Our exhaust customers still weld by hand or with one robot, and they keep asking us for something ready to bolt down. I want a robotic arc-welding cell with two arms and a two-station positioner, about 50 a year, with arms of our own make. The parts are exhaust systems up to 1.8 m long that fit in a 700 mm circle. Each station carries 250 kg with its fixture and turns the part under the arcs. Each arm carries 6 kg on an ISO 9409-1-40-4-M6 face, and between them they cover the whole part. Supply fixtures for one pipe with each cell.

The operator should reload one station while the arms weld at the other. He walks up from an open side, and the part should lie 0.8 to 1.4 m above the floor. The stations should change places within 4 s. Everything, controls included, has to fit on 7.5 by 5.5 m of ordinary concrete slab and weigh under 4 t. Supply is 400 V three-phase, 12 kW at most. The customer adds two 350 A welding sources, feeders and gas. Weld current mustn't ruin the bearings, and I don't want cables to trip over. The halls run at 10 to 35 °C, with spatter and grinding dust. Guarding follows ISO 10218, 13855 and 13857, and the fence must take a 500 N push at 1.1 m.

Aim for a factory cost of €120,000 without the welding sources. We have the usual machine-builder's shop for cutting, machining, fabrication and assembly. Regular suppliers do castings, forgings, mouldings, extrusions, gears, heat treatment, printing, electronics and coating.

---

**What sets the size**

The hard cases are 250 kg on one side of the positioner, an arm stretched out with 6 kg, 700 A returning from one part, and a person walking in at full speed of all axes.

**Swapping two long parts in a short cell**

1. *Exchange about a level axis.* A turntable with the same stations sweeps √(1,050² + 1,150²) = 1,557 mm, before its drives are counted. A level axis sweeps 1,150 mm. The turntable adds 407 mm at each side and makes the 6.72 m cell 7.53 m long, which is over the limit.

2. *Station circle.* The stations lie 650 mm from the exchange axis, with 2,100 mm between faceplates. Each has a 1,000 mm swing, which leaves room for clamps round a 700 mm part. With the axis at 1,165 mm the swing clears the floor by 15 mm, less any high spot in the slab, so the columns must be shimmed to suit.

3. *Stop 16° off level.* This puts the loading station's axis at 1,165 − 650 sin 16° = 986 mm. With the fixture turned seats-up, the pipe lies at about 0.95 to 1.23 m. With a level rotor its top would be at 1.41 m.

4. *One beam carries torque to the tail.* P1 drives one cross-arm, and a 200 × 200 × 8 box beam turns the other. With one station empty the tail takes half of 250 × 9.81 × 0.65 = 1,594 N m. Over 2,125 mm the beam twists about 0.4 mrad, or 0.25 mm at the station.

**Who may stand where**

5. *Light curtain on the loading side.* A door would stand in the way of walking up with a part. The curtain's top is at 1,006 mm, so reaching over adds 1,200 mm. With a centred load, the worst case is a loaded station against an empty one, whose 1,594 N m work against the 4,040 N m of braking. At 90°/s it would need an estimated 1,930 mm, and the layout gives 1,890 mm, so P1 is held to a monitored 60°/s. Even with the estimated 670 kg m² of two loaded stations it then stops in 670 × 1.05 / (4,040 − 1,594) = 0.29 s. Adding 0.1 s of switching gives 1,600 × 0.39 + 1,200 = 1,824 mm. With the load 180 mm farther out, 2,036 N m work against the brake, and the same sum gives 0.35 s and 1,920 mm, which is 30 mm too much.

6. *The whole cell is one safety zone.* The glare screen ends 816 mm from the fence sheet at the drive end and 436 mm at the idler end, so a person can pass. Wing panels would still leave 144 mm beside the screen for the turning station hoods, and a torch can reach over the top. The curtain therefore stops both arms, the positioner and both arcs. This costs the wish to reload during welding.

7. *Safe space limits in the controller.* A torch reaches 1,499 + 546 = 2,045 mm from its arm's axis, and the end fence stands at 1,120 mm. The fence alone can't be the limit.

8. *Fence.* Its panels start 175 mm above the floor, under the 180 mm allowed. The 60 × 60 × 2 posts see 500 N × 0.978 m / 8.7 cm³ = 56 MPa above their sockets, and 500 N × 0.952 m / 7.6 cm³ = 63 MPa at the screw holes for the cable trays.

**Arms with the hose inside**

9. *Hollow forearm and flange.* A hose outside would swing among the clamps. Here it runs along the roll axis and through a 22 mm flange bore. The forearm is therefore one-sided, and A6 ends in a 19:53 spur pair whose wheel sits round the bore. A4 and A5 end in strain wave reducers without backlash.

10. *Iron below the elbow, aluminium beyond.* Base, turret and lower arm are ductile iron. Elbow, forearm and wrist link are A356, because their weight hangs on A2. At A2's peak, the lower arm's box sees at most about 1,622 N m / 90 cm³ = 18 MPa in bending, near its narrow end.

11. *Bought motors and reducers.* Rated output, with 85% efficiency:

| Axis | Needs, N m | Motor gives | Reducer bears |
|---|---|---|---|
| A1 | acceleration only | 451 | 1,960 |
| A2 | 626 (estimate) | 649 | 1,080 |
| A3 | 136 (estimate) | 223 | 490 |
| A4 | 23 (estimate) | limited to 76 | 76 |
| A5 | 23 (estimate) | limited to 24 | 24 |
| A6 | small offset load | limited to 15 | final spur pair |
| P1 | 1,594 against an empty station; 2,036 with the load 180 mm off axis | 2,318 | 2,400 |
| P2, P3 | 250 kg, 180 mm off axis: 441 | 446 | 490 |

The main bearings are part of the reducers, except at A6, the tail shafts and the rotor's idler end. The reducers' moment ratings, and the motors' peaks of 2.5 times their rated torque, are to be confirmed with the suppliers.

12. *Hard stops.* Polyurethane buffers catch A2, A3 and P1. A1 turns half a turn each way, so its stop is a swinging dog that meets a renewable pin.

**700 A beside ball bearings**

13. *Insulate both ends of each station.* An 8 mm phenolic disc, bolt sleeves and glass-epoxy pins separate the faceplate from its reducer. A phenolic bush holds the tail bearing. Two 40 mm bronze brushes on each tail shaft take the return: 350 A / 12.6 cm² = 28 A/cm².

**Cables and heat**

14. *The floor beams are the ducts.* Power and signal cables run inside the distance beam and side beams, and rise in the pedestals and drive column. Beside the long fences and at both ends of the positioner they would lie loose where people walk. Seven trays on the fence posts therefore carry the guards' cables, and a short duct takes them to the drive column's foot. An 8 mm plate bridges the cables between the idler column's foot and the fence. The button post's cable crosses the slab in a rubber ramp 25 mm high. In the arms they pass the hollow A1 and A3 reducers. Harness connectors let an arm come off whole.

15. *Two stacked cabinets.* Each has a sealed front. The transformer core and drive heat sink lie in a fan duct behind, so dust stays off the electronics.

**Making 50 cells a year**

- *Arm castings and station hoods:* sand-cast. At 100 of each a year, permanent dies would work against the cost aim. They need draft, cores and a few millimetres of stock on machined faces.
- *Floor frames, columns, cross-arms, screen and fence frames, fixtures, cable duct and bridge:* S235 sections and plate, sawn, laser- or plasma-cut, folded and welded. Hollow work anchored to the slab keeps the mass down. Cross-arm seats are milled after welding.
- *Centre beam:* its flanges are finished before welding, and faced shims take up the error. The long beam never goes on a mill.
- *Station cases:* flame-cut plate, milled separately and dowelled on, so the cross-arm stays short enough to handle.
- *Gears:* hobbed 42CrMo4; the small A6 pair is case-hardened 16MnCr5.
- *Tool flanges, tail shafts, insulators:* turned.
- *Thin arm covers:* laser-cut or spun aluminium; the elbow cover is printed ASA, which needs no mould.
- *Cabinets, cable trays, screen and fence sheets:* cut sheet steel and 4 mm tinted polycarbonate.
- *Measurement boards:* two-layer FR4.
- *Bought:* motors, reducers, mitre gears, bearings, seals, buffers, clamps, torches, cable ramp, drive units and safety devices.

**Assembly and service**

1. Weld, machine and coat the structures; measure the beam and face its shims.
2. Build each wrist, forearm and elbow into one unit, and each turret and base into another. Press the reducers' locating pins in on the bench, so that their press force passes no reducer.
3. Fit station drives to one cross-arm and tail shafts to the other.
4. Anchor the columns, fit the exchange drive and hang the drive cross-arm on it. Add the beam, the tail cross-arm, the screens and the fixtures.
5. Anchor the arms' floor frames and bolt on the pedestals. Set each base with its turret on its dowels, add the lower arm and the elbow, then put up fence, cable trays, curtain and cabinets.
6. Draw the cables, lay the bridge and the ramp over them, set the axes' zeros, and measure stopping times and insulation.

Hatches open the cross-arms and column hood. A gate leads to the arms. Buttons on each base release its brakes.

**Check against the brief**

- *Part size:* met by the positioner, with 2,100 mm between faceplates and a 1,000 mm swing. The supplied fixture's bar lies inside the 700 mm circle, so a part that fills the circle needs another fixture.
- *250 kg a station:* to be tested. The drives carry it up to 180 mm off the station's axis. At P1's 60°/s the other station may be empty if the load is centred; at 90°/s the two loads could differ by only 100 kg.
- *6 kg an arm:* to be tested; A2 and A5 have about 4% in hand. The flange has the face asked for, with four M6 on a 40 mm circle.
- *Reach:* the station's axis is at most 1,115 mm from the nearer arm's axis, against 1,499 mm. Access to each seam is to be tested.
- *Reload while welding:* missed; the operator reloads between welds. To meet it, wing panels must close the screen's ends up to the hoods' swing, safe limits must keep both torches behind it, and the curtain must then stop only P1 and the loading station, but still the whole cell while the rotor is between its working positions and the screen parts nothing. Reach through the 144 mm gap has to be worked out, and may cost seams near the screen.
- *Loading height:* met for the supplied pipe, 0.95 to 1.23 m. A part that fills the 700 mm circle would lie at 0.64 to 1.34 m, and no height fits it into a 600 mm band; the buyer has still to say what the band applies to.
- *Exchange in 4 s:* about 180 / 60 + 0.5 = 3.5 s by calculation at 60°/s, to be tested. P1 then needs 1,907 rpm from a motor rated at about 2,000; at 90°/s it would need 2,860 rpm and about 2.5 s. At full axis speed every other axis but A1 passes its motor's rated speed; the makers must state the torque left there.
- *Floor:* met, 6.72 by 4.71 m of the 7.5 by 5.5 m. The anchors' pull on an ordinary slab has still to be worked out.
- *Mass:* estimated at 3,280 kg, to be weighed.
- *400 V, 12 kW:* not shown. The two transformers are rated at 6 kVA each but don't limit the draw, and each 16 A breaker passes √3 × 400 × 16 = 11 kVA. The cycle's draw has to be worked out and measured, and capped in the drive units if it is over.
- *Bearings and weld current:* insulated at both ends; to be tested.
- *Cables:* met for the cell's own, which run in the beams, the trays and the duct, or under the bridge and the ramp. The customer's supply and welding cables still have to be covered on site.
- *10 to 35 °C and dust:* cabinet temperature to be tested, and the stations' insulation with dust and spatter on it.
- *Guarding standards:* distances calculated, with 1,890 − 1,824 = 66 mm in hand against an empty station; stopping times to be tested. For a load 180 mm off axis the curtain must move out or P1 turn slower. The fence misses ISO 13857, which asks for 850 mm behind the 22 mm slots beside its posts, while the torches halt 100 mm inside. Strips must narrow the slots to 12 mm.
- *500 N on the fence:* posts calculated; panels and anchors to be tested.
- *€120,000:* not costed; the parts list has to be priced before release. Sand castings, plain sections, bought drives and mould-free covers serve it.

Other trade-offs: a full-speed blow bends A1's stop pin, and the reducer must then be inspected. A6's gear play reaches the wire tip. Six pairs of pieces in each cell are reamed together and must stay together.

**Before an operator walks up to the rotor**

The model that follows doesn't yet have the divided zone. That holds up its release, because reloading during welding is what the two stations are for.

design.py (build123d, millimetres) builds the pieces and their assembly, and ends with product, the parts list, where each made piece names the folder of its shop programs. Its other words: bodies: what moves as one, the first standing still; joins: how the copies of a body hold; joints: a tree, each at 0 in the pose drawn; couples: gears, screws, belts and cables; followers: pushed along until they touch; cables: drawn only; order: each copy with the way it comes from, and how far; show: about six seconds of the product at work; stands: false if it is held, hung or bolted down; mounted: what a wall, door or bench holds; carries: the load of its use; yearly: how many are made in a year; spec: the ratings, loads, sizes and flows of such a product; drives: what moves each axis; tools: tool points with their payload; tolerances: datums, sizes and fits that matter, by piece. Part 1 of 7:

FILE: design.py
"""Arc-welding cell: two hollow-arm six-axis robots, a two-station ferris-wheel positioner, fence and controller."""

import functools
import math
from bisect import bisect
from collections import defaultdict, namedtuple
from contextlib import contextmanager
from itertools import accumulate

from build123d import *


# ---------------------------------------------------------------- fits and fasteners
FIT = 0.04  # play of a pilot in its bore, off the shaft
PIN_FIT = 0.02  # play of a diamond pin's head in its hole, H7/g6
SPIGOT_FIT = 0.16  # play of a reducer's spigot, whose seat is milled
JOURNAL_FIT = 0.01  # play of a shaft that slides into a ball bearing, off the shaft
TIGHT = 0.03  # interference of a pressed seat, on the shaft
SNUG = 0.02  # interference of a ball bearing's ring: k5 on the shaft, N7 in the bore
LEAD = 0.5  # lead-in chamfer
GAP = 0.2  # between the rings of a bought unit
DRAFT, LEAST_DRAFT = 1.5, 1.1  # degrees, on castings
STOCK = 3  # machining stock on castings
CLAMP_HOLE, CLAMP_SINK = 9, (16, 6)  # takes the screws that hold a piece on the mill
CLEAR = {3: 3.4, 4: 4.5, 5: 5.5, 6: 6.6, 8: 9, 10: 11, 12: 13.5, 16: 17.5}  # ISO 273, medium
PITCH = {3: 0.5, 4: 0.7, 5: 0.8, 6: 1, 8: 1.25, 10: 1.5, 12: 1.75, 16: 2}
CAP_HEAD = {3: 5.5, 4: 7, 5: 8.5, 6: 10, 8: 13, 10: 16, 12: 18, 16: 24}  # ISO 4762
HEX_KEY = {3: 2.5, 4: 3, 5: 4, 6: 5, 8: 6, 10: 8, 12: 10, 16: 14}
BUTTON_HEAD = {3: (5.7, 1.65, 2), 4: (7.6, 2.2, 2.5), 5: (9.5, 2.75, 3), 6: (10.5, 3.3, 4), 8: (14, 4.4, 5)}  # ISO 7380
KEYS = {8: (3, 1.4), 14: (5, 2.3), 19: (6, 2.8), 22: (6, 2.8), 35: (6, 2.8)}  # DIN 6885: shaft: key's width, depth in the hub; the 35 is hollow and takes a small key
Hub = namedtuple("Hub", "diameter length screw screw_length")  # of a pinion, with its set screw
PINION_HUBS = {8: Hub(15, 8, 3, 3), 14: Hub(28, 11, 4, 6), 19: Hub(40, 12, 5, 10), 22: Hub(40, 12, 5, 8)}
NUTS, WELD_NUT, WASHERS = {6: (10, 5.2), 10: (16, 8.4)}, (8, 14, 6.5), {10: (10.5, 20, 2), 16: (17, 30, 3)}  # ISO 4032, DIN 929, ISO 7089
GREASE_PLUG, PLUG_THREAD = (8, 8), 12  # thread and length; how deep its port is tapped
ZERO_MARK = (4, 1.5)  # a drilled dimple; two of them stand in line at each axis's zero

# ---------------------------------------------------------------- drives
Motor = namedtuple("Motor", "frame spigot circle bolt shaft reach stack brake resolver gearbox socket")
MAIN_MOTOR = Motor(100, 95, 115, 8, 19, 40, 145, 55, 45, 0, "brake")
SHOULDER_MOTOR = Motor(130, 110, 145, 8, 19, 40, 95, 45, 30, 0, "cap")
ELBOW_MOTOR = Motor(80, 70, 90, 6, 19, 40, 82, 32, 20, 0, "cap")
EXCHANGE_MOTOR = Motor(130, 110, 145, 8, 22, 40, 190, 60, 45, 0, "cap")
ROLL_MOTOR = Motor(60, 50, 70, 5, 14, 30, 80, 32, 22, 0, "rear")
TILT_MOTOR = Motor(40, 30, 46, 4, 8, 26, 52, 28, 17, 0, "rear")
WRIST_MOTOR = Motor(40, 22, 0, 4, 8, 30, 52, 28, 17, 38, "rear")
MOTOR_FLANGE = 10
MOTOR_SPIGOT = 3
GEARBOX_FEET = [(x, -z) for x in (-12, 12) for z in (8, 30)]  # M4 in one side of the wrist gearbox

Reducer = namedtuple("Reducer", "outside circle spigot flange height output out_circle bolt out_bolt dowel")
LARGE = Reducer(320, 300, 280, 18, 80, 230, 150, 10, 12, (16, 40))
MEDIUM = Reducer(240, 224, 208, 15, 63, 160, 90, 8, 10, (10, 30))
REDUCER_BOLTS = 8
SPIGOT_LENGTH = 8
PILOT, PILOT_LENGTH = 60, 4  # on every reducer's output and input
TUBE, TUBE_BORE = 45, 38  # cable tube through a hollow reducer
INPUT, INPUT_CIRCLE, INPUT_BOLTS = 90, 75, 4
GEAR_WALL, GEAR_ROOM = 50, 32  # from the reducer's seat to the motor's seat, and to the floor of the gear room
WHEEL_AT, WHEEL_WIDTH, WHEEL_WEB = 12, 18, 8
PINION_WIDTH = 20
TUBE_SEAL = (TUBE, 62, 8)  # DIN 3760

# A4 and A5 end in strain wave reducers, which have no backlash; the play of the gears before them is divided by their ratios
StrainWave = namedtuple("StrainWave", "outside flange circle bolt body depth height output out_circle out_bolts out_bolt")
ROLL_REDUCER = StrainWave(147, 11, 132, 5, 115, 32.5, 25, 97, 72, 12, 5)  # size 32, hollow
TILT_REDUCER = StrainWave(90, 8, 84, 3, 72, 6, 12, 62, 46, 8, 4)  # size 20, flat
WAVE_BOLTS, WAVE_STEP = 12, 4  # the output stands so far out of the case
ROLL_SHAFT, ROLL_INPUT, ROLL_INPUT_LENGTH, ROLL_INPUT_CIRCLE = (44, 36), 54, 7, 45  # the hollow input shaft, and its end with six M4
TILT_PILOT = 30

Pair = namedtuple("Pair", "module pinion wheel")
LARGE_PAIR = Pair(3, 28, 89)
MEDIUM_PAIR = Pair(2, 30, 100)
ROLL_PAIR = Pair(1.5, 30, 60)
BEVEL_PAIR = Pair(1.5, 20, 20)
FLANGE_PAIR = Pair(1, 19, 53)
BACKLASH = 0.02  # of the module

# ---------------------------------------------------------------- arm
A2_OUT, A2_UP = 150, 486.5
LOWER_ARM = 700
A4_UP, FOREARM = 110, 640
TOOL_FACE = 200
ARM_RANGES = [(-180, 180), (-90, 150), (-245, 65), (-200, 200), (-115, 115), (-400, 400)]
OVERRUN = 3  # degrees from the end of an axis's travel to its hard stop
Buffer = namedtuple("Buffer", "diameter length stud stud_length")  # solid polyurethane; it takes 3.9 J a cm3 when squeezed by 45%
Stop = namedtuple("Stop", "buffer lug y")  # a lug of the lower arm with a buffer on each side: its thickness, and the buffers' level
SHOULDER_STOP, ELBOW_STOP = Stop(Buffer(50, 60, 10, 18), 40, -135), Stop(Buffer(40, 35, 8, 10), 24, -137)  # of A2 (460 J) and A3 (170 J)
STOP_FROM, ELBOW_STOP_FROM, STOP_RIB_Y = 127, 155, -192  # the lugs begin at these radii, and are backed by ribs inside the arm
ANVIL_R, ANVIL_TOP, ANVIL_WALL, ELBOW_STOP_THICK = (125, 194), -162, 15, 40  # what the buffers meet: on the turret, and on the elbow
STOP_PIN, STOP_PIN_R, STOP_PIN_SOCKET, STOP_SLEEVE = (28, 111), 204, 45, (20, 30, 24)  # of A1; sleeve: bore, outside, length
STOP_BOSS, STOP_BOSS_R, STOP_BOSS_TOP, STOP_PIN_SCREW = 60, 227, 124, (8, 12)  # on the base's front
DOG_R, DOG_THICK, DOG_NOSE, DOG_TRAVEL = (222, 258), 12, 28, 11  # the travel in degrees
DOG_SCREW_R, DOG_SCREW_ANGLE, DOG_PLAY = 237, 24, 1  # the end play takes up the rolled plate's scatter
SHOULDER_SCREW = (12, 16, 10, 16, 18, 9)  # ISO 7379: shoulder, thread and head, each with its length

BASE_R, BASE_SKIRT, BASE_SHOULDER, BASE_TOP_R, BASE_HEIGHT, BASE_WALL = 250, 66, 140, 184, 189, 10
BASE_WELL_R, BASE_DECK, BASE_DECK_THICK = 168, 112, 20
BASE_REAR, BASE_BOX_WIDTH, BASE_BOX_HEIGHT, BASE_TAIL_WIDTH = 372, 290, 166, 440
FOOT_CIRCLE, FOOT_LUG, FOOT_HEIGHT, FOOT_SEAT = 490, 58, 30, 32  # three M16
FOOT_DOWEL, FOOT_DOWEL_CIRCLE, FOOT_DOWEL_ENTERS = (12, 30), 442, 14
FOOT_DOWEL_HOLE, FOOT_DOWEL_SLOT = FOOT_DOWEL_ENTERS + 2, 16  # depth; one dowel stands in a slot so long, and any arm fits any pedestal
DOOR_WIDTH, DOOR_HEIGHT = 200, 125
BASE_COVER = (250, 145, 2)
BASE_COVER_SCREWS = [(u, v) for u in (-115, 115) for v in (-55, 55)]
RELEASE_NECK, RELEASE_NUT, RELEASE_HOLE = (12, 20), (14, 3), 12.2  # a brake release button's neck and its nut
RELEASE_BUTTONS, RELEASE_SOCKET = [(24 * k - 72, -66) for k in range(6)], (72, -66)  # on the base cover

TURRET_SEAT = BASE_DECK + LARGE.height
TURRET_TOP = TURRET_SEAT + GEAR_WALL
TURRET_R, TURRET_REAR, TURRET_REAR_WIDTH, TURRET_WALL = 184, 236, 290, 11
TURRET_ROWS = [(225, -112, 165, -128, 128, 3.5, 0), (262, -110, 178, -120, 118, 3.5, 0), (330, -82, 225, -100, 84, 3.5, 0), (400, -42, 260, -94, 56, 4, 0), (480, 22, 274, -90, 48, 4, 0)]
SEAT_Y = -102  # seats of the A2 and A3 reducers
MOTOR_Y = SEAT_Y + GEAR_WALL
DRUM_R, DRUM_END, MOTOR_BAY_R = 144, 60, 104
TURRET_CLAMPS = [(x, way * y) for x, y in ((-190, 125), (-60, 160)) for way in (-1, 1)]
PORT, PORT_BUSH = 40, (35, 34)  # cable ports and their rubber bushes: bore, length
TURRET_PORT_AT, TURRET_BUSHES = (0, 300), (-85, 78)  # in both cheeks
SHOULDER_COVER_R, SHOULDER_COVER_DEPTH, SHOULDER_COVER_RIM, SHOULDER_COVER_CIRCLE, SHOULDER_COVER_SHEET = 96, 68, 126, 234, 2

HUB_Y = SEAT_Y - MEDIUM.height  # inner faces of the lower arm
LOWER_ROWS = [(0, 170, 248, -96, 96, 6, 0), (110, 167, 252, -92, 92, 6, 0), (300, 167, 252, -77, 77, 6, 0), (420, 167, 249, -70, 70, 6, 0), (600, 169, 240, -64, 64, 6, 0), (700, 171, 234, -60, 60, 6, 0)]
LOWER_WALL = 9
HUBS = [(0, 124, 102, 252), (LOWER_ARM, 72, 71, 240)]  # along the arm, inner and outer radius, outer face
HUB_FLOOR, HUB_WINDOW, HUB_SEAT = 18, 112, 18
HUB_COVER, HUB_COVER_CIRCLE, COVER_SHEET = 138, 127, 2
LOWER_PORT_Y, LOWER_BUSH = -212, -88  # under the hub

ELBOW_R, ELBOW_LOBE_R, ELBOW_CLAMP_CIRCLE = 128, 70, 228
LOBE_HOLE_R, LOBE_HOLE_ANGLES = 55, (-80, -40, 0, 40, 80)  # five M10 round the lobe, for the site's hose bracket
BLOCK_REAR, BLOCK_FRONT, BLOCK_R, BLOCK_BOTTOM = 106, 150, 85, -92
ROLL_TUBE, ROLL_SEAL = (35, 30), (35, 47, 7)  # DIN 3760
ROLL_ROOM, ROLL_FLOOR = 116, 116
ROLL_COVER, ROLL_COVER_CIRCLE, ROLL_COVER_LOBE, ROLL_LOBE_AT = 25, 158, 36, 82
ROLL_COVER_ANGLES, ROLL_DOWEL = (30, 90, 150, 210, 330), (6, 24)
ROLL_SINK, ROLL_RECESS, ROLL_PILOT, ROLL_COLLAR = 8, 3, 56, 8  # the reducer lies in the cover, its output in the forearm
ROLL_WHEEL_WIDTH, ROLL_WHEEL_WEB = 11, 6
FEEDER_CIRCLE, FEEDER_ANGLES = 136, (50, 70, 110, 130)  # four M8 behind A4, for the site's wire feeder
ELBOW_COVER_END, ELBOW_COVER_TOP, ELBOW_COVER_WALL, ELBOW_NOSE, ELBOW_NOSE_R = 90, 84, 3, 52, 47
ELBOW_COVER_SCREWS = [(0, -114), (-55, 97), (25, 97)]
HOSE_BUSH = (30, 40, 54)  # bore, neck, rim
ROLL_SEAT_AT = BLOCK_FRONT + ROLL_COVER - ROLL_SINK

DRUM_START = ROLL_SEAT_AT + ROLL_REDUCER.height - ROLL_RECESS
FOREARM_R, FOREARM_DRUM_END, FOREARM_WALL, FOREARM_FLOOR, FOREARM_SEAT = 68, 345, 9, 16, 84
BEAM_ROWS = [(215, 14, 60, -26, 26, 3, 0), (290, 36, 88, -42, 42, 4, 0), (350, 52, 112, -47, 47, 5, 0), (410, 66, 127, -46, 46, 6, 0), (540, 70, 127, -41, 41, 6, 0), (640, 72, 127, -38, 38, 6, 0)]
WRIST_R, WRIST_IN, WRIST_OUT = 50, 68, 124
TILT_AXIS_Y, BEVEL_BACK, BEVEL_TOP, BEVEL_ROOM, BEVEL_HUBS, BEVEL_FACE = 103, 85.5, 95, 74, (16, 20), 6  # hubs of the wheel and the pinion
TILT_MOTOR_AT, TILT_PLATE, TILT_FLOOR = FOREARM - 55, 10, 81
BEAM_POCKET, BEAM_CORNER = (428, TILT_MOTOR_AT + TILT_PLATE, 46), 6.5  # from, to, height
BEAM_COVER_SCREWS = [(x, z) for x in (440, 560) for z in (-30, 30)] + [(FOREARM + 31, z) for z in (-31, 31)]

LINK_IN, LINK_OUT, LINK_POCKET, LINK_CORNER = 14, 64, (-43, 123, 52), 9.5
LINK_ROWS = [(0, 11, 62, -47, 47, 6, 0), (40, 11, 63, -44, 44, 6, 0), (90, 11, 63, -35, 35, 6, 0), (140, 11, 61, -31, 31, 6, 0)]
RING_R, RING_REAR, RING_FLOOR, RING_FRONT, RING_ROOM, RING_CIRCLE = 52, 126, 133, 153, 60, 84
LINK_COVER_SCREWS = [(x, z) for x, high in ((0, 36), (85, 29.5)) for z in (-high, high)]
FLANGE_MOTOR_AT, LINK_GROMMET, LINK_PORT_AT = 122, (8, 12, 16), (-34, 14)
FLANGE_BEARING, FLANGE_BEARINGS_AT = (35, 47, 7), (156, 175)  # 61807
PINION_BEARING, PINION_BEARING_AT, PINION_CUP_STEM = (8, 19, 6), 146, (12, 10)  # 698, on the end of the wrist gearbox's shaft
NOSE_FRONT, NOSE_R, NOSE_RIM = 191, 42, 12
FLANGE, FLANGE_THICK, FLANGE_CIRCLE, FLANGE_RECESS, FLANGE_BORE = 50, 16, 40, 25, 22  # ISO 9409-1-40-4-M6
FLANGE_WHEEL_AT, FLANGE_WHEEL_WIDTH, FLANGE_WHEEL_HUB, FLANGE_HUB_END = 135, 9, 48, 17
FLANGE_SEAL, FLANGE_KEY, FLANGE_SCREW = (28, 35, 4), (14, 3.5), (4, 6)  # key: length, depth in the shaft
TOOL_PIN, TOOL_PIN_HOLE = (6, 12), 7
TORCH_MOUNT, TORCH_NECK, TORCH_BEND, TORCH_BEND_R, TORCH_NOZZLE = 75, 130, 22, 200, 70

BOARD, BOARD_HOLES, BOARD_STANDOFF = (130, 80, 1.6), (120, 70), 10  # serial measurement board
BUS_PLUG, RESOLVER_PLUG, TORCH_PLUG = (-40, 20), (20, 0), (-42, -20)  # on the board
CELL_AT, CELL_HOLES = (46, 6), 17  # the holder of its CR123A
BOARD_AT, SOCKET_AT = (-20, 12), (70, 12)  # on the inner side of a cover
SOCKET, SOCKET_BOLTS = (40, 84, 50), [(0, -30), (0, 30)]  # harness connector

# ---------------------------------------------------------------- layout
CELL_Y = -200  # middle of the positioner
AXIS_X, AXIS_Z, ROTOR_TILT = -105, 1165, 16
ARM_X, ARM_SPACING, ARM_Z = -1670, 1200, 1000
ARM_POSES = {"far": (3, 21, 1, -33, 64, -60), "near": (40, 12, 11, -34, 55, -18)}
FIXTURE_ANGLES = {"P2": -ROTOR_TILT, "P3": 22}

# ---------------------------------------------------------------- floor frames and pedestals
PLATE = 12
FRAME_TUBE, DISTANCE_TUBE, FOOT_TUBE = (100, 120, 6), (100, 120, 8), (200, 160, 8)  # EN 10219
FRAME_REAR, DECK_FRONT, FRAME_WIDTH = -2310, -1155, 720
DISTANCE_X = -860
FRAME_PADS, FRAME_PAD = (-2165, -1480), (110, 160)
FOOT_FROM, FOOT_TO, DRIVE_FOOT_Y, IDLER_FOOT_Y = -960, 285, 1450, -1630
FOOT_PADS, FOOT_PAD = (-625, 228), (80, 420, 60)  # width, length, offset toward the rotor
SPLICE, SPLICE_BOLT, SPLICE_BOLTS = (180, 110), 8, [(-70, 0), (70, 0)]
END_CAP, VENT = 4, 7  # welded hollows are vented
PEDESTAL_X, PEDESTAL_PLATE, PEDESTAL_FOOT, PEDESTAL_TOP = -1705, (680, 520), 20, 30
PEDESTAL_COLUMN = (520, 400, 10)
PEDESTAL_BOLTS = [(u, v) for u in (-305, 305) for v in (-225, 225)]
CABLE_WAY, CABLE_WAY_X, BEAM_WAY = 90, -1880, 50  # the cables run inside the beams
BEAM_GROMMET = (46, BEAM_WAY, 60)  # bore, neck, rim
DECK_Z, FOOT_Z = PLATE + FRAME_TUBE[1], PLATE + FOOT_TUBE[1]

# ---------------------------------------------------------------- positioner; on the rotor x runs along the cross-arms and z across them
STATION_R, SPAN = 650, 2100
FACEPLATE, FACEPLATE_THICK, FACEPLATE_CIRCLE, FACEPLATE_SINK = 450, 25, 220, (22, 15)
FACEPLATE_EDGE = 1  # chamfer on both rims
FACE_Y, TAIL_FACE_Y = CELL_Y + SPAN / 2, CELL_Y - SPAN / 2
INSULATOR, SLEEVE_HOLE, BOLT_SLEEVE = 8, 13.5, (10.2, 13, 20, 2, 14)  # keep the weld current out of the reducer; sleeve: bore, outside, collar and its thickness, length
STATION_SEAT_Y = FACE_Y + FACEPLATE_THICK + INSULATOR + MEDIUM.height
STATION_CASE_R, STATION_MOTOR_ANGLE = 128, 20
STATION_CASE_FROM, LEDGE_END, LEDGE_THICK, LEDGE_LAND = 395, 470, 45, (8, 5)  # a case lies on a ledge of the cross-arm; the land beside the weld stays uncut
LEDGE_BOLTS, LEDGE_DOWELS, LEDGE_DOWEL = [(x, z) for x in (414, 452) for z in (-90, 90)], [(433, -50), (433, 50)], (12, 30)
HOOD_WALL, HOOD_STEP, HOOD_DRUM, HOOD_MOTOR = 4, 52, (90, 200), (79, 258)  # drums: radius, height
HOOD_SCREWS = [(STATION_R + 62, -86), (STATION_R + 62, 86), (430, -118), (430, 118)]
HOOD_LUG, HOOD_STOCK, HOOD_SEAT, HOOD_SEAT_OUT = 4, 2, 40, 14  # each screw's seat is milled round a point so far outside it
ARM_HALF, ARM_END, ARM_WALL, ARM_LID, ARM_END_PLATE = 140, 385, 8, 10, 20
ARM_FRONT = [(190, 880), (295, 840), (ARM_END - ARM_END_PLATE, 872)]
ARM_REAR = [(210, 1220), (ARM_END - ARM_END_PLATE, 1075)]
ARM_PORT, ARM_PORT_Y = 30, STATION_SEAT_Y + GEAR_WALL + 26
HUB_PLATE, HUB_PLATE_THICK, HUB_RECESS, HUB_OPENING = 256, 25, (236, 5), 184
EXCHANGE_SEAT_Y = ARM_REAR[0][1] + HUB_PLATE_THICK - HUB_RECESS[1] + LARGE.height
EXCHANGE_STOP_R, EXCHANGE_BUFFER = 215, Buffer(60, 80, 12, 22)  # P1's stop (880 J) stands straight under the axis
STOP_BLOCK, STOP_BLOCK_FOOT = (50, 96), (206, 30)  # its upright and its foot: width, height
STOP_BLOCK_BOLTS, STOP_BLOCK_DOWELS, STOP_BLOCK_DOWEL = [(-85, 0), (85, 0)], [(-55, 0), (55, 0)], (16, 40)
STRIKER, HORN_BACK = 40, [(200, -140, 30), (180, 30)]  # square bar on each horn of the hub plate
HORN_CLAMPS = [(150, -160), (150, -50)]
STATION_SWITCH, STATION_SWITCH_AT, STATION_SWITCH_BOLTS, STATION_SWITCH_PORT = (40, 40, 26), (126, -209), [(0, -12), (0, 12)], 10
BEAM_TUBE, BEAM_FLANGE, BEAM_OPENING = (200, 200, 8), (290, 230, 20), 120
BEAM_SHIM = 10
BEAM_BOLTS, BEAM_DOWELS, BEAM_DOWEL = [(u, v) for u in (-124, 124) for v in (-70, 70)], [(-124, 0), (124, 0)], (16, 50)
HATCH, HATCH_WINDOW, HATCH_SCREWS, TAIL_HATCH_AT = (170, 240), (130, 200), (150, 220), 265
TAIL_FRONT, TAIL_REAR, TAIL_KNEE, TAIL_END, TAIL_END_HALF = -1345, -1505, 350, 420, 105
TAIL_TUBE, TAIL_TIP, TAIL_REAR_WALL, TAIL_SEAM = (140, 120, 6), 708, 12, 2
TAIL_PORT, TAIL_PORT_AT = 40, 35  # in both sides of a tail tube, near its root
SLEEVE, SLEEVE_FLANGE, SLEEVE_RIM, SLEEVE_CIRCLE, SLEEVE_BORE = 90, 124, 14, 108, 62
TAIL_BEARING, TAIL_BEARING_AT, TAIL_FLOAT = (35, 72, 23), 8, 3  # 2207, self-aligning; its outer ring slides
TAIL_BUSH, TAIL_GUIDE, TAIL_PLUG = (80, 52), (52, 20), 6  # insulating bushes: outside and length; bore and length
TAIL_BUSH_BORE = TAIL_BEARING[1] + FIT + 2 * TIGHT  # as turned; it closes to a sliding fit when the bush is pressed in
TAIL_HUB, TAIL_HUB_THICK, TAIL_WASHER = 120, 22, (44, 5)
BRUSH_Y, BRUSH_HOLDER, BRUSH_RIM, BRUSH_SCREWS = -1435, 48, (78, 8), [(0, -32), (0, 32)]
BRUSH, BRUSH_TRACK, BRUSH_STEM, BRUSH_SHOULDER, BRUSH_TOP = 40, 50, 14, 38, 74  # levels from the tail shaft's axis
BRUSH_SPRING = (2, 19, 24)  # wire, outside, fitted length
WELD_LEAD, LEAD_GROMMET = 16, (17, 22, 28)  # 70 mm2; bore, neck, rim
Lug = namedtuple("Lug", "palm sheet barrel length")
WELD_LUG, EARTH_LUG = Lug(22, 4, 16, 46), Lug(12, 0.8, 6, 22)  # both for M6
STUB, STUB_FLANGE, STUB_THICK, STUB_END, STUB_CIRCLE, STUB_SINK = 60, 150, 20, -1670, 116, 1
PILLOW_HEIGHT, PILLOW_BOLTS = 69.8, [(-92, 0), (92, 0)]  # UCP212
IDLER_TUBE, IDLER_CAP = (200, 120, 8), (270, 140, 25)
COLUMN, COLUMN_DEPTH, COLUMN_TOP, COLUMN_BEND = 386, 180, 890, 20
COLUMN_WAY, COLUMN_WAY_AT = 70, (120, 100)
HEAD_LOW, HEAD_HIGH = 700, 1344
HEAD_BOLTS = [(u, z) for u in (-130, 0, 130) for z in (730, 840)]
HEAD_DOWELS, HEAD_DOWEL, HEAD_DOWEL_ENTERS = [(-130, 785), (130, 785)], (25, 60), 15  # they take P1's torque into the column
HOOD_FRONT, HOOD_REAR, HOOD_SHEET, HOOD_SCREW_LEVELS = 1296, 1790, 2, (960, 1290)
HOOD_HATCH_AT, HOOD_HATCH, HOOD_WINDOW, HOOD_HATCH_SCREWS = (1590, 1120), (360, 400), (320, 360), (340, 380)  # in both sides
SCREEN_LEAN, SCREEN_FROM, SCREEN_TO, SCREEN_LOW, SCREEN_HIGH = -15, -1490, 1110, 75, 980
SCREEN_TUBE, SCREEN_SHEET, SCREEN_STEP, SCREEN_SKIRT = (40, 40, 2), 1.5, 290, 14
BRACKETS, BRACKET = [CELL_Y + 15 + 640 * (k - 1.5) for k in range(4)], (110, 5, 120, 82)  # length, sheet, height, reach
BRACE_TUBE, BRACE_AT, BRACE_ANGLE, BRACE_FOOT, BRACE_SCREW = (30, 30, 2), -282, 42, (90, 46, 8), -322

# ---------------------------------------------------------------- fixture: z points from the station's axis to its bar
BAR_TUBE, BAR_AT, BAR_END = (50, 100, 4), 95, (150, 130)
BAR_BOLTS = [(way * FACEPLATE_CIRCLE / 4, FACEPLATE_CIRCLE * math.sqrt(3) / 4) for way in (-1, 1)]
BAR_DOWELS, BAR_DOWEL = [(x, 140) for x, _ in BAR_BOLTS], (10, 30)
PIPE, TWIN, CONVERTER = 60, 48, 124
INLET_FLANGE_Y, INLET_FLANGE, FLANGE_PLAY = 684, 10, 0.3
INLET, CONVERTER_AT, BRANCH, OUTLET, TWIN_SHIFT = (-105, -10), (95, -185), (135, -83), (-130, -110), 23
Saddle = namedtuple("Saddle", "y outline seats clamp")  # seats: x, z, diameter; the clamp stands on that side of the first
SADDLES = {
    "Inlet": Saddle(560, [(45, 110), (45, 35, 8), (-60, -10), (-150, -10), (-185, -35, 8), (-220, -35, 8), (-220, 40, 30), (-45, 110)], [(*INLET, PIPE)], -1),
    "Converter": Saddle(110, [(-45, 110), (-45, 20, 20), (10, -185, 5), (170, -185), (175, -240, 8), (210, -240, 8), (210, -130, 30), (45, 110)], [(*CONVERTER_AT, CONVERTER)], 1),
    "Branch": Saddle(-430, [(-45, 110), (-45, 30, 20), (70, -106, 5), (134, -106), (134, -60), (215, -60), (235, -80, 8), (272, -80, 8), (272, 0, 30), (45, 110)],
                     [(BRANCH[0] + TWIN_SHIFT, BRANCH[1] + TWIN_SHIFT, TWIN), (BRANCH[0] - TWIN_SHIFT, BRANCH[1] - TWIN_SHIFT, TWIN)], 1),
    "Outlet": Saddle(-1010, [(45, 110), (45, -20, 60), (-60, -87), (-131, -87), (-131, -133), (-205, -133), (-225, -175, 15), (-350, -175, 50), (-350, -50, 50), (-45, 110)],
                     [(OUTLET[0] - TWIN_SHIFT, OUTLET[1] - TWIN_SHIFT, TWIN), (OUTLET[0] + TWIN_SHIFT, OUTLET[1] + TWIN_SHIFT, TWIN)], -1),
}
LOCATOR = Saddle(INLET_FLANGE_Y, [(45, 110), (45, 35, 8), (-40, -35, 8), (-165, -35, 8), (-165, 50, 30), (-45, 110)], [(*INLET, PIPE)], 0)  # one on each side of the inlet flange
OUTLET_SPACING, SADDLE_TIE, SADDLE_TIE_AT, SADDLE_RIB, SADDLE_RIB_AT = 150, 80, (-320, -112), (90, 110, 8), 56  # the outlet saddle is doubled, tied at its tip and ribbed to the bar
CLAMP_REACH, CLAMP_HOLES, CLAMP_THICK, CLAMP_PIVOT = 95, (22, 47), 12, -30
SEAT_PLAY = 0.8

# ---------------------------------------------------------------- fence
FENCE_PITCH, FENCE_BAYS, FENCE_WIDTH, END_BAYS, FENCE_HEIGHT = 930, 6, 3850, 4, 2250
POST_TUBE, SOCKET_TUBE, SOCKET_HEIGHT = (60, 60, 2), (70, 70, 4), 110
FENCE_FOOT, FENCE_ANCHOR, GUSSET = (76, 220, PLATE), 88, (36, 90, 5)
PANEL_TUBE, PANEL_GAP, PANEL_LOW, PANEL_HIGH, INFILL, INFILL_INSET = (25, 25, 2), 22, 175, 2234, 4, 20  # ISO 13857: a slot of 180 at most under a guard
PANEL_RAIL = 1220
INFILL_SCREWS, INFILL_HOLE = (-300, 300), 8  # along each rail; the holes leave the sheet room to expand
STRAP, STRAP_LEVELS, STRAP_ACCESS, STRAP_SCREWS = (30, 6), (390, 1995), 12, [(-12, 0), (12, 0)]
STRAP_REACH = POST_TUBE[0] / 2 + PANEL_GAP + PANEL_TUBE[0] / 2
STAND_PLATE, STAND_ANCHORS = (200, PLATE), [(u, v) for u in (-78, 78) for v in (-78, 78)]
CURTAIN_X, CURTAIN_TUBE, CURTAIN_POST, CURTAIN, CURTAIN_LEVELS = 2935, (50, 50, 3), 1000, (44, 40, 720), (334, 934)  # ISO 13855: the lowest beam is 296 over the floor
BUTTON_POST_AT, BUTTON_POST, BUTTON_BOX, BUTTON_BOX_Z = (3650, 1950), 1510, (150, 250, 95), 1365
BUTTON_POST_PORT, BUTTON_POST_PORTS = 20, (28, 1130)  # cable holes at its foot and under the box
RESET_BOX, RESET_BOX_AT, FENCE_SWITCH, FENCE_SWITCH_AT = (172, 135, 150), (1684, 1410), (64, 50, 55), (1445, 1385)
GATE_SWITCH, GATE_SWITCH_X = (205, 85, 105), -1678
LOCK_PLATE, LOCK_PLATE_RIM = 6, 5  # behind the switch
GATE_HINGE, GATE_HINGE_LEVELS, GATE_STOP = (20, 140, 24), (560, 1850), 70  # hinge: diameter, length, reach of its lugs
GATE_BOLT, GATE_BOLT_DROP, GATE_BOLT_OUT, GATE_BOLT_ENTERS, GATE_BOLT_STROKE = 12, 25, 52, 14, 30
GATE_HEAD, GATE_ACTUATOR, ACTUATOR_BOLTS = (46, 34), (46, 46), [(0, -14), (0, 14)]  # the switch's head: reach, width; the actuator: diameter, height
ESCAPE_BOX, ESCAPE_ROD, ESCAPE_BOLTS = (205, 60, 46), 12, [(-50, 0), (50, 0)]
JUNCTION, JUNCTION_AT, JUNCTION_SHEET, JUNCTION_LOCK = (316, 400, 245), (1422, 1585), 1.5, (115, 0)
JUNCTION_GROMMET, JUNCTION_PORT_AT = (20, 28, 36), SOCKET[2] - 10
TRAY, TRAY_LEVELS, TRAY_PORT = (24, 2), (134, 148, 163, 213), (13, 16)  # depth, sheet; levels of its lower edge, screws, floor and rim; the port's distance from the posts, and its diameter
TRAY_SCREWS = [(x, TRAY_LEVELS[1]) for x in (12, FENCE_PITCH - 12)]
CABLE_DUCT, CABLE_DUCT_LENGTH = (60, 120, 4), 322  # from the drive column's foot beam to the fence
BRIDGE, BRIDGE_THICK = [(70, -285, 6), (860, -285, 6), (860, -70, 6), (745, -70), (745, -20, 6), (70, -20, 6)], 8  # along the idler column's foot beam and across it, to the fence
BRIDGE_SCREWS = [(110, -50), (415, -50), (720, -50)]
RAMP, RAMP_CHANNEL, RAMP_ANCHORS = (471, 200, 90, 25), (14, 18), [(-190, -30), (190, 30)]  # length, width, width of its top, height
RAMP_AT = ((CURTAIN_X + BUTTON_POST_AT[0]) / 2, (FENCE_WIDTH - POST_TUBE[1]) / 2)

# ---------------------------------------------------------------- controller
CABINET_X, CABINET_REAR_Y = -465, -1990
CABINET_WIDTH, CABINET_DEPTH, CABINET_DUCT, CABINET_SHEET, CABINET_FOOT = 725, 600, 150, 2, 35
CORNER_RELIEF = 2.5 * CABINET_SHEET
CABINET_HEIGHTS = {"Drive": 625, "Control": 860}
CABINET_SHOULDER, PLINTH, STRIP, DOOR_DEPTH = (38, 70), (115, 180, 32), 165, 20  # plinth: face, top of its ledge, how far it stands out
FRAME_LAND, STRIP_WINDOW, DOOR_SEAL, DOOR_SEAL_PRESSED = 12, 260, (10, 4), 2.8  # the front frame round the door's opening; the foam strip on it
PANEL_HOLE = 22.3  # IEC 60947-5-1
CONTROLS = {"Drive": [("Main switch", 0, 540), ("Push button", 0, 450), ("Hour meter", 0, 300)],
            "Control": [("Main switch", 0, 770), ("Emergency stop", 0, 700), ("Push button", 0, 635), ("Mode switch", -20, 500), ("Push button", -20, 450), ("Hour meter", 0, 300), ("Pendant socket", 35, 460)]}
HANDLE_X, HANDLE_LEVELS, HANDLE_BOLTS = -150, {"Drive": 385, "Control": 500}, [(0, -80), (0, 80)]
LOCK_HOLE, LOCK_AT, TONGUE, TONGUE_THICK, HINGE = 22, 55, 62, 3, (14, 80, 10)
UNITS = {"Drive unit": (380, 260, 230), "Main computer": (330, 220, 180), "Contactor unit": (180, 200, 130), "Axis selector": (180, 80, 110), "Power supply": (110, 130, 125),
         "Transformer": (330, 215, 70), "Circuit breaker": (72, 90, 75), "Safety relay": (100, 45, 115)}
IN_THE_DUCT = {"Drive unit": (320, 200, 60, 0), "Transformer": (300, 200, 125, -7.5)}  # heat sink and core, behind the partition: width, height, depth, rise
TRANSFORMER_AT = (-130, CABINET_SHEET + UNITS["Transformer"][1] / 2)  # stands on the floor
FITTED = {"Drive": [("Transformer", *TRANSFORMER_AT), ("Drive unit", -110, 440), ("Power supply", 230, 185), ("Circuit breaker", 215, 300), ("Contactor unit", 215, 450)],
          "Control": [("Transformer", *TRANSFORMER_AT), ("Drive unit", -110, 410), ("Main computer", -120, 690), ("Circuit breaker", 215, 240), ("Power supply", 230, 400), ("Axis selector", 215, 512), ("Contactor unit", 215, 660),
                      ("Safety relay", 130, 805)]}
FAN, FAN_HOLES, FAN_LEVEL, FAN_PLATE, FAN_PLATE_SCREWS = (120, 38), 105, 420, 170, 148
CABINET_PORT_AT, CABLE_ENTRY, DUCT_GROMMET = (240, 70), (0, 80, 90), (100, 110, 120)  # bore, neck, rim
FLOOR_CABLE, CABLE_PITCH = 11, 12
CONTROL_LANE = 100  # the control leads come down here, beside the drive unit
ENTRY_WAYS = {"mains": (0, -22, 11), "link": (-22, 16, 6), "guards": (0, 18, 5), "fan": (10, 28, 4), "stop": (22, 16, 5), "stations": (-18, -20, 5), "welding": (18, -20, 6),
              "curtain": (0, 30, 5), "arc stop": (-10, 28, 5)}  # beside the six floor cables: place, diameter
TOOTHED_WASHER = (6.4, 11, 0.7)  # DIN 6798 A
FLOOR_STUDS, DOOR_STUD, STUD_FLANGE = [(330, -380), (330, -440)], (320, 260), 1.5  # earth
PENDANT_AT = (-455, -2290)


# ================================================================ features
X, Y, Z = Vector(1, 0, 0), Vector(0, 1, 0), Vector(0, 0, 1)
CUT = Mode.SUBTRACT
ON_FLOOR = (Align.CENTER, Align.CENTER, Align.MIN)
SLOPE, LEAST_SLOPE = (math.tan(math.radians(angle)) for angle in (DRAFT, LEAST_DRAFT))


def facing(way, x=0, y=0, z=0):
    """The plane through a point whose normal is way. Its first axis is x, or y if it faces along x."""
    return Plane((x, y, z), x_dir=Y if abs(way.X) > 0.9 else X, z_dir=way)


def flipped(plane, level=0):
    """The plane at that level over the given one, facing the other way."""
    return Plane(plane.origin + plane.z_dir * level, x_dir=plane.x_dir, z_dir=-plane.z_dir)


def polar(radius, angle):
    return radius * math.cos(math.radians(angle)), radius * math.sin(math.radians(angle))


def ring(count, circle, start=None):
    """Points on a bolt circle; without a start they straddle the first axis."""
    return [polar(circle / 2, (180 / count if start is None else start) + 360 * k / count) for k in range(count)]


def corners(width, height):
    return [(u * width / 2, v * height / 2) for u, v in ((-1, -1), (1, -1), (1, 1), (-1, 1))]


def rectangle(u0, v0, u1, v1, radius=0):
    return [(u0, v0, radius), (u1, v0, radius), (u1, v1, radius), (u0, v1, radius)]


def outline(points, bevel=False):
    """A face through corners (u, v) or (u, v, radius); with bevel the third number is a chamfer."""
    spots, runs = [Vector(p[0], p[1]) for p in points], []
    for k, p in enumerate(points):
        here, size = spots[k], p[2] if len(p) > 2 else 0
        back, ahead = (spots[k - 1] - here).normalized(), (spots[(k + 1) % len(spots)] - here).normalized()
        half = math.radians(back.get_angle(ahead)) / 2
        reach = size if bevel else size / math.tan(half)
        crown = here + (back + ahead).normalized() * (size / math.sin(half) - size) if size and not bevel else None
        runs.append((here + back * reach, crown, here + ahead * reach))
    edges = []
    for (start, crown, end), (following, _, _) in zip(runs, runs[1:] + runs[:1]):
        if (end - start).length > 1e-6:
            edges.append(Edge.make_line(start, end) if crown is None else Edge.make_three_point_arc(start, crown, end))
        if (following - end).length > 1e-6:
            edges.append(Edge.make_line(end, following))
    return Face(Wire(edges))


def hull(first, second):
    """A face round two circles (u, v, radius), like a belt round two pulleys."""
    (a, ra), (b, rb) = ((Vector(c[0], c[1]), c[2]) for c in (first, second))
    along, lean = (b - a).normalized(), math.degrees(math.acos((ra - rb) / (b - a).length))
    left, right = along.rotate(Axis.Z, lean), along.rotate(Axis.Z, -lean)
    return Face(Wire([Edge.make_three_point_arc(a + left * ra, a - along * ra, a + right * ra), Edge.make_line(a + right * ra, b + right * rb),
                      Edge.make_three_point_arc(b + right * rb, b + along * rb, b + left * rb), Edge.make_line(b + left * rb, a + left * ra)]))


def sector(inner, outer, start, end):
    """A face between two radii and two angles."""
    arcs = [Edge.make_three_point_arc(*(polar(radius, angle) for angle in (start, (start + end) / 2, end))) for radius in (inner, outer)]
    return Face(Wire(arcs + [Edge.make_line(polar(inner, angle), polar(outer, angle)) for angle in (start, end)]))


def pad(shape, thickness, plane=Plane.XY, mode=Mode.ADD, taper=0):
    """Extrudes an outline from the plane along its normal."""
    face = shape if isinstance(shape, Face) else outline(shape)
    face = face if face.normal_at().Z * thickness > 0 else -face
    extrude(face.moved(plane.location), abs(thickness), dir=plane.z_dir * math.copysign(1, thickness), taper=taper, mode=mode)


def turned(points, plane=Plane.XY, mode=Mode.ADD, bevel=True):
    """Revolves corners (radius, level) or (radius, level, chamfer) about the plane's normal."""
    revolve(outline(points, bevel).moved(plane.location * Plane.XZ.location), Axis(plane.origin, plane.z_dir), mode=mode)


def studs(spots, diameter, height, plane=Plane.XY, mode=Mode.ADD):
    """Cylinders that stand on the plane."""
    with Locations(*[plane.location * Pos(*spot) for spot in spots]):
        Cylinder(diameter / 2, height, align=ON_FLOOR, mode=mode)


def holes(spots, diameter, depth, plane=Plane.XY):
    """Holes that go into the face which lies in the plane. A hole of a thread's size is tapped."""
    studs(spots, diameter, depth, plane.offset(-depth), CUT)


def seat(steps, plane=Plane.XY):
    """A stepped bore (diameter, depth) into the face in the plane, with a lead-in at its mouth."""
    mouth = steps[0][0] / 2
    points, level = [(0, 0), (mouth + LEAD, 0)], -LEAD
    for diameter, depth in steps:
        points += [(diameter / 2, level), (diameter / 2, -depth)]
        level = -depth
    turned(points + [(0, level)], plane, CUT)


def pointed_holes(spots, diameter, depth, plane):
    """Blind holes that end in the drill's point."""
    for spot in spots:
        turned([(0, 0), (diameter / 2, 0), (diameter / 2, -depth), (0, -depth - 0.3 * diameter)], Plane(plane.location * Pos(*spot)), CUT)


def zero_marks(planes):
    wide, deep = ZERO_MARK
    for plane in planes:
        pointed_holes([(0, 0)], wide, STOCK + deep, plane.offset(STOCK))


def grease_ports(ports):
    """Fill and drain of a gear room, each a plane and the wall's thickness there."""
    thread = GREASE_PLUG[0]
    for plane, wall in ports:
        holes([(0, 0)], thread, STOCK + min(wall + 1, PLUG_THREAD), plane.offset(STOCK))
        holes([(0, 0)], thread - PITCH[thread], wall + 1, plane)


def faced(plane, diameter, height=12):
    """Takes the stock off a round face."""
    studs([(0, 0)], diameter, height, plane, CUT)


def folded(points, sheet, length, radius=None, plane=Plane.XY):
    """Bent sheet: the points are one face, the metal lies to their left, and the bends run along the plane's normal."""
    radius, spots = radius or sheet, [Vector(*p) for p in points]
    lefts = [Z.cross(b - a).normalized() for a, b in zip(spots, spots[1:])]
    near, far = [], []
    for spot, before, after in zip(spots, lefts[:1] + lefts, lefts + lefts[-1:]):
        turn, other = before.cross(after).Z, spot + (before + after) * (sheet / (1 + before.dot(after)))
        near.append((spot.X, spot.Y, 0 if abs(turn) < 1e-6 else radius + sheet * (turn > 0)))
        far.append((other.X, other.Y, 0 if abs(turn) < 1e-6 else radius + sheet * (turn < 0)))
    pad(near + far[::-1], length, plane)


def box_section(size, length):
    """Hollow section (width, height, wall) along z."""
    width, height, wall = size
    pad(rectangle(-width / 2, -height / 2, width / 2, height / 2, 2 * wall), length)
    pad(rectangle(wall - width / 2, wall - height / 2, width / 2 - wall, height / 2 - wall, wall), length, mode=CUT)


def centres(pair):
    return pair.module * (pair.pinion + pair.wheel) / 2


def tip_radius(module, teeth):
    return module * (teeth + 2) / 2


def flank(module, teeth):
    """Radii from root to tip, each with half the tooth's angle there: involute, 20 degrees."""
    pitch, pressure = module * teeth / 2, math.radians(20)
    base, root, tip = pitch * math.cos(pressure), pitch - 1.25 * module, pitch + module

    def half(radius):
        angle = math.acos(min(base / radius, 1))
        return math.degrees((math.pi / 2 - BACKLASH) / teeth + math.tan(pressure) - pressure - math.tan(angle) + angle)

    low = max(base, root)
    return [(radius, half(radius)) for radius in [root] * (root < base) + [low, low + (tip - low) * 0.4, tip]]


def toothed(module, teeth):
    """The face of a spur gear, with a tooth on the first axis."""
    side, edges = flank(module, teeth), []
    for k in range(teeth):
        up, down, following = ([polar(r, 360 * n / teeth + way * a) for r, a in side] for n, way in ((k, -1), (k, 1), (k + 1, -1)))
        edges += [Edge.make_three_point_arc(*up[-3:]), Edge.make_three_point_arc(up[-1], polar(side[-1][0], 360 * k / teeth), down[-1]), Edge.make_three_point_arc(*down[-3:]), Edge.make_line(down[0], following[0])]
        edges += [Edge.make_line(*run[:2]) for run in (up, down) if len(side) > 3]
    return Face(Wire(edges))


def bevel_teeth(module, teeth, mate):
    """Cuts the gaps of a straight bevel gear whose cone has its apex at the origin and opens toward -z."""
    cone = math.atan2(teeth, mate)
    virtual, slant = teeth / math.cos(cone), module * math.hypot(teeth, mate) / 2
    along, outward = Vector(math.sin(cone), 0, -math.cos(cone)), Vector(math.cos(cone), 0, math.sin(cone))
    side = [polar(r, 180 / virtual - a * 0.97) for r, a in flank(module, virtual)]
    side += [(side[-1][0] + module, side[-1][1])]
    points = [along * slant + outward * (u - module * virtual / 2) + Y * v for u, v in side + [(u, -v) for u, v in side[::-1]]]
    gap = Solid.make_loft([Wire.make_polygon([p * size for p in points]) for size in (0.6, 1.1)], ruled=True)
    add([gap.rotate(Axis.Z, 360 * (k + 0.5) / teeth) for k in range(teeth)], mode=CUT)


def bevel_rim(module, teeth, mate):
    """Corners (radius, level) of the toothed rim: root and tip at the small end, tip and root at the large end."""
    cone, slant = math.atan2(teeth, mate), module * math.hypot(teeth, mate) / 2
    small = 1 - BEVEL_FACE / slant
    return [(size * (slant * math.sin(cone) + high * module * math.cos(cone)), size * (high * module * math.sin(cone) - slant * math.cos(cone))) for size, high in ((small, -1.6), (small, 1), (1, 1), (1, -1.6))]


def keyed_bore(shaft, length, plane=Plane.XY):
    """A bore with its DIN 6885 keyway, from the plane upward."""
    width, depth = KEYS[shaft]
    studs([(0, 0)], shaft, length, plane, CUT)
    pad(rectangle(0, -width / 2, shaft / 2 + depth, width / 2), length, plane, CUT)


def hub_screw(radius, level):
    """The plane in which a hub's set screw goes in, opposite the keyway."""
    return facing(-X, x=-radius, z=level)


def set_screw_hole(shaft, radius, level):
    holes([(0, 0)], PINION_HUBS[shaft].screw, radius - shaft / 4, hub_screw(radius, level))


# ---------------------------------------------------------------- flowing bodies
def loft_section(x, y0, y1, z0, z1, n, mid, slope):
    """The outline across x: y0 to y1 wide at height mid, z0 to z1 high; n says how full it is. Both halves lean in by the draft."""
    y, half, edges = (y0 + y1) / 2, (y1 - y0) / 2, []
    for high in (z1 - mid, z0 - mid):
        lean = min(slope * abs(high), 0.6 * half)
        turns = [k * math.pi / 400 for k in range(401)]
        rise = [abs(math.sin(t)) ** (2 / n) if 0 < k < 400 else 0 for k, t in enumerate(turns)]
        fine = [Vector(x, y + (half - lean * r) * math.copysign(abs(math.cos(t)) ** (2 / n), math.cos(t)), mid + high * r) for t, r in zip(turns, rise)]
        run = [0, *accumulate((b - a).length for a, b in zip(fine, fine[1:]))]
        spots = [(bisect(run, s := run[-1] * k / 16) - 1, s) for k in range(1, 16)]
        points = [fine[0], *(fine[i] + (fine[i + 1] - fine[i]) * ((s - run[i]) / (run[i + 1] - run[i])) for i, s in spots), fine[-1]]
        ways = [Vector(0, -lean, way * high).normalized() * (run[-1] / 16) for way in (1, -1)]
        edges.append(Edge.make_spline(points, ways, parameters=list(range(17)), scale=False))
    return Wire(edges)

def evened(rows, count=10):
    """Rows at even steps, on curves that pass through the given ones and never overshoot them."""
    steps = [b[0] - a[0] for a, b in zip(rows, rows[1:])]
    rates = [[(v - u) / h for u, v in zip(a, b)] for a, b, h in zip(rows, rows[1:], steps)]
    slopes = [rates[0], *([2 * p * q / (p + q) if p * q > 0 else 0 for p, q in zip(a, b)] for a, b in zip(rates, rates[1:])), rates[-1]]
    out = []
    for i in range(count):
        s, k = i * sum(steps) / (count - 1), 0
        while k < len(steps) - 1 and s > steps[k]:
            s, k = s - steps[k], k + 1
        t, h = s / steps[k], steps[k]
        out.append([(1 + 2 * t) * (1 - t) ** 2 * a + t * (1 - t) ** 2 * h * p + t * t * (3 - 2 * t) * b + t * t * (t - 1) * h * q for a, b, p, q in zip(rows[k], rows[k + 1], slopes[k], slopes[k + 1])])
    return out


def body(rows, wall=0, plane=Plane.XY):
    """A smooth solid along the plane's first axis through rows (x, y0, y1, z0, z1, n, mid); with a wall, the room inside it."""
    rows = [(x, y0 + wall, y1 - wall, z0 + wall, z1 - wall, n, mid) for x, y0, y1, z0, z1, n, mid in rows]
    return Solid.make_loft([loft_section(*row, 1.3 * SLOPE).moved(plane.location) for row in evened(rows)])


def barrel(plane, pull, low, high, radius, top_radius=None, edge=4):
    """A cast barrel about the plane's normal, with round edges; for draft, its ends rise toward the parting."""
    wide, across = radius + 1, Plane(plane.origin, x_dir=pull, z_dir=pull.cross(plane.z_dir))
    crown = wide * LEAST_SLOPE
    with BuildPart() as piece:
        turned([(0, low - crown - 0.1), (radius, low - crown - 0.1, edge), (top_radius or radius, high + crown + 0.1, edge), (0, high + crown + 0.1)], plane, bevel=False)
        pad([(-wide, low), (0, low - crown), (wide, low), (wide, high), (0, high + crown), (-wide, high)], 2 * wide, across.offset(-wide), Mode.INTERSECT)
    return piece.part


# ================================================================ standard parts
def make_cap_screw(d, length):
    with BuildPart() as screw:
        turned([(0, -length), (d / 2, -length, 0.1 * d), (d / 2, 0), (CAP_HEAD[d] / 2, 0), (CAP_HEAD[d] / 2, d, 0.1 * d), (0, d)])
        pad(ring(6, HEX_KEY[d] / math.cos(math.pi / 6)), -0.55 * d, Plane.XY.offset(d), CUT)
    return screw.part


def make_button_screw(d, length):
    head, high, key = BUTTON_HEAD[d]
    with BuildPart() as screw:
        turned([(0, -length), (d / 2, -length, 0.1 * d), (d / 2, 0), (head / 2, 0), (head / 2, 0.15 * high), (0.42 * head, 0.6 * high), (0.65 * key, high), (0, high)])
        pad(ring(6, key / math.cos(math.pi / 6)), -0.6 * high, Plane.XY.offset(high), CUT)
    return screw.part


def make_set_screw(d, length):
    with BuildPart() as screw:
        turned([(0, -length), (d / 2, -length, 0.1 * d), (d / 2, 0), (0, 0)])
        pad(ring(6, d / 2 / math.cos(math.pi / 6)), -0.4 * length, mode=CUT)
    return screw.part


def make_dowel(d, length):
    with BuildPart() as dowel:
        turned([(0, 0), (d / 2, 0, d / 10), (d / 2, length, d / 10), (0, length)])
    return dowel.part


def make_diamond_pin(d, length):
    """Half of it is a round shank; the other half is relieved to two lands, which bear along y and leave x free."""
    head = (d - PIN_FIT) / 2
    with BuildPart() as pin:
        turned([(0, 0), (d / 2, 0, d / 10), (d / 2, length / 2), (head, length / 2), (head, length, d / 10), (0, length)])
        for way in (-1, 1):
            pad([(way * d / 6, d / 2), (way * 0.4 * d, 0), (way * d / 6, -d / 2), (way * d, -d / 2), (way * d, d / 2)], -length / 2, Plane.XY.offset(length), CUT)
    return pin.part


def make_shoulder_screw():
    shoulder, length, thread, reach, head, high = SHOULDER_SCREW
    with BuildPart() as screw:
        turned([(0, -length - reach), (thread / 2, -length - reach, 0.8), (thread / 2, -length), (shoulder / 2, -length), (shoulder / 2, 0), (head / 2, 0), (head / 2, high, 0.6), (0, high)])
        pad(ring(6, shoulder / 2 / math.cos(math.pi / 6)), -0.6 * high, Plane.XY.offset(high), CUT)
    return screw.part


def bush(bore, outside, length):
    with BuildPart() as piece:
        turned([(bore / 2, 0, LEAD), (outside / 2, 0, LEAD), (outside / 2, length, LEAD), (bore / 2, length, LEAD)])
    return piece.part


def make_buffer(size):
    """Its steel back lies on z = 0, over its stud."""
    radius, stud = size.diameter / 2, size.stud / 2
    with BuildPart() as buffer:
        turned([(0, -size.stud_length), (stud, -size.stud_length, 0.2 * stud), (stud, 0), (radius, 0), (radius, size.length, 2), (0, size.length)])
    return buffer.part


def make_bearing_ring(size, inner):
    """One ring of a sealed ball bearing (bore, outside, width); the balls are drawn as a ridge on the inner ring"""
    bore, outside, width = size
    split, crown = bore / 2 + (outside - bore) / 5, (outside - bore) / 12
    balls = lambda radius: [(radius, 0.3 * width), (radius + crown, 0.5 * width), (radius, 0.7 * width)]
    with BuildPart() as race:
        if inner:
            turned([(bore / 2, 0, 0.3), (split, 0), *balls(split), (split, width), (bore / 2, width, 0.3)])
        else:
            land = outside / 2 - (outside - bore) / 6
            turned([(split + 0.05, 0.4), (land, 0.4), (land, 0), (outside / 2, 0, 0.3), (outside / 2, width, 0.3), (land, width), (land, width - 0.4), (split + 0.05, width - 0.4), *balls(split + 0.05)[::-1]])
    return race.part


def make_shaft_seal(size):
    shaft, outside, width = size
    lip, rim, wall = shaft / 2, outside / 2, (outside - shaft) / 8.5
    with BuildPart() as seal:
        turned([(lip + wall / 2, 0), (rim, 0, 0.4), (rim, width), (rim - wall, width), (rim - wall, wall), (lip + 1.5 * wall, wall), (lip + 1.5 * wall, width - wall / 2), (lip, width - wall / 2), (lip, width - 1.5 * wall)])
    return seal.part


def grommet(size, wall):
    """A rubber grommet (bore, neck, rim); its rim lies on the wall's outside, z = 0."""
    bore, neck, rim = (d / 2 for d in size)
    with BuildPart() as bush:
        turned([(bore, -4, 1.5 if bore else 0), (rim, -4, 1.5), (rim, 0), (neck, 0), (neck, wall), (neck + 2, wall), (neck, wall + 4), (bore, wall + 4)])
    return bush.part


def hexagon_nut(d, across, height):
    with BuildPart() as nut:
        pad(ring(6, across / math.cos(math.pi / 6), 0), height)
        studs([(0, 0)], d, height, mode=CUT)
    return nut.part


def make_nut(d):
    return hexagon_nut(d, *NUTS[d])


def make_weld_nut():
    return hexagon_nut(*WELD_NUT)


def washer(bore, outside, thickness):
    with BuildPart() as piece:
        turned([(bore / 2, 0), (outside / 2, 0), (outside / 2, thickness), (bore / 2, thickness)])
    return piece.part


def make_washer(d):
    return washer(*WASHERS[d])


def cable_lug(lug):
    """A crimped lug; its palm lies on z = 0 and its barrel points along -x."""
    with BuildPart() as piece:
        pad(rectangle(-0.4 * lug.length - 1, -lug.palm / 2, lug.palm / 2, lug.palm / 2, 0.3 * lug.palm), lug.sheet)
        studs([(0, lug.barrel / 2 + 0.1)], lug.barrel, 0.6 * lug.length, facing(X, x=-lug.length))
        studs([(0, 0)], 6.4, lug.sheet, mode=CUT)
    return piece.part


def hinge_pin(size):
    """The lower half of a weld-on hinge; its lug lies on the fixed side, +y."""
    radius, length, pin = size[0] / 2, size[1] / 2, round(0.29 * size[0])
    with BuildPart() as half:
        turned([(0, -length), (radius, -length, 3), (radius, 0), (pin, 0), (pin, 0.7 * length, 1), (0, 0.7 * length)])
        pad(rectangle(-radius, 1, -2, size[2]), 5 - length, Plane.XY.offset(-1))
    return half.part


def hinge_socket(size):
    radius, length, bore = size[0] / 2, size[1] / 2, round(0.29 * size[0]) + 0.05
    with BuildPart() as half:
        turned([(bore, 0), (radius, 0), (radius, length, 3), (0, length), (0, 0.75 * length), (bore, 0.75 * length)])
        pad(rectangle(-radius, -size[2], -bore - 0.45, -1), length - 5, Plane.XY.offset(1))
    return half.part


# ================================================================ bought drives: the flange lies on z = 0, the shaft points up
def motor_outline(motor):
    """The square body, its corners fluted for the screws."""
    half, flute = motor.frame / 2, motor.circle / 2 / math.sqrt(2) - CAP_HEAD[motor.bolt] / 2 - 1 if motor.circle else motor.frame / 2 - 4
    quarter = [(half, flute), (flute, flute, 4), (flute, half)] if motor.circle else [(half, flute), (flute, half)]
    return [(*Vector(p[0], p[1]).rotate(Axis.Z, 90 * k).to_tuple()[:2], *p[2:]) for k in range(4) for p in quarter]


def motor_flange(motor):
    half = motor.frame / 2
    if motor.circle:
        pad(rectangle(-half, -half, half, half, 4), -MOTOR_FLANGE)
        holes(ring(4, motor.circle), CLEAR[motor.bolt], MOTOR_FLANGE)
    turned([(0, 0), ((motor.spigot - FIT) / 2, 0), ((motor.spigot - FIT) / 2, MOTOR_SPIGOT, LEAD), (0, MOTOR_SPIGOT)])


def shaft_radius(motor):
    return (motor.shaft - (JOURNAL_FIT if motor.gearbox else FIT)) / 2


def motor_shaft(motor, start, journal=0):
    """The shaft with its key, and a plain journal at its end."""
    width, depth = KEYS[motor.shaft]
    radius, keyed = shaft_radius(motor), motor.reach - journal
    turned([(0, start), (radius, start), (radius, motor.reach, LEAD), (0, motor.reach)])
    pad(rectangle(0, FIT / 2 - width / 2, motor.shaft / 2 + depth - 0.3, width / 2 - FIT / 2), -0.7 * keyed, Plane.XY.offset(keyed - 1))


def make_stator(motor):
    with BuildPart() as stator:
        pad(motor_outline(motor), -motor.stack, Plane.XY.offset(-motor.gearbox))
        if not motor.gearbox:
            motor_flange(motor)
        holes([(0, 0)], motor.shaft + GAP, 400, Plane.XY.offset(MOTOR_SPIGOT))
        holes([(0, 0)], 0.5 * motor.frame + 1, 0.7 * motor.stack + 2, Plane.XY.offset(1 - motor.gearbox - 0.2 * motor.stack))
    return stator.part


def make_rotor(motor):
    """Shaft, magnet pack, brake disc and resolver core."""
    rear = -motor.gearbox - motor.stack
    with BuildPart() as rotor:
        end = rear - motor.brake - motor.resolver + 4
        if motor.gearbox:
            studs([(0, 0)], motor.shaft, -0.5 * motor.gearbox - 1 - end, Plane.XY.offset(end))
        else:
            motor_shaft(motor, end)
        studs([(0, 0)], 0.5 * motor.frame, 0.7 * motor.stack, Plane.XY.offset(rear + 0.1 * motor.stack))
        studs([(0, 0)], 0.65 * motor.frame, 4, Plane.XY.offset(rear - 7))
        studs([(0, 0)], 0.4 * motor.frame, 0.4 * motor.resolver, Plane.XY.offset(end))
    return rotor.part


def make_brake(motor):
    top = Plane.XY.offset(-motor.gearbox - motor.stack)
    with BuildPart() as brake:
        pad(motor_outline(motor), -motor.brake, top)
        if motor.socket == "brake":
            studs([(0, 0)], motor.brake / 2, 10, motor_socket(motor).offset(-10))
        holes([(0, 0)], motor.shaft + 1, motor.brake, top)
        holes([(0, 0)], 0.65 * motor.frame + 1, 4.6, top.offset(-2.7))
    return brake.part
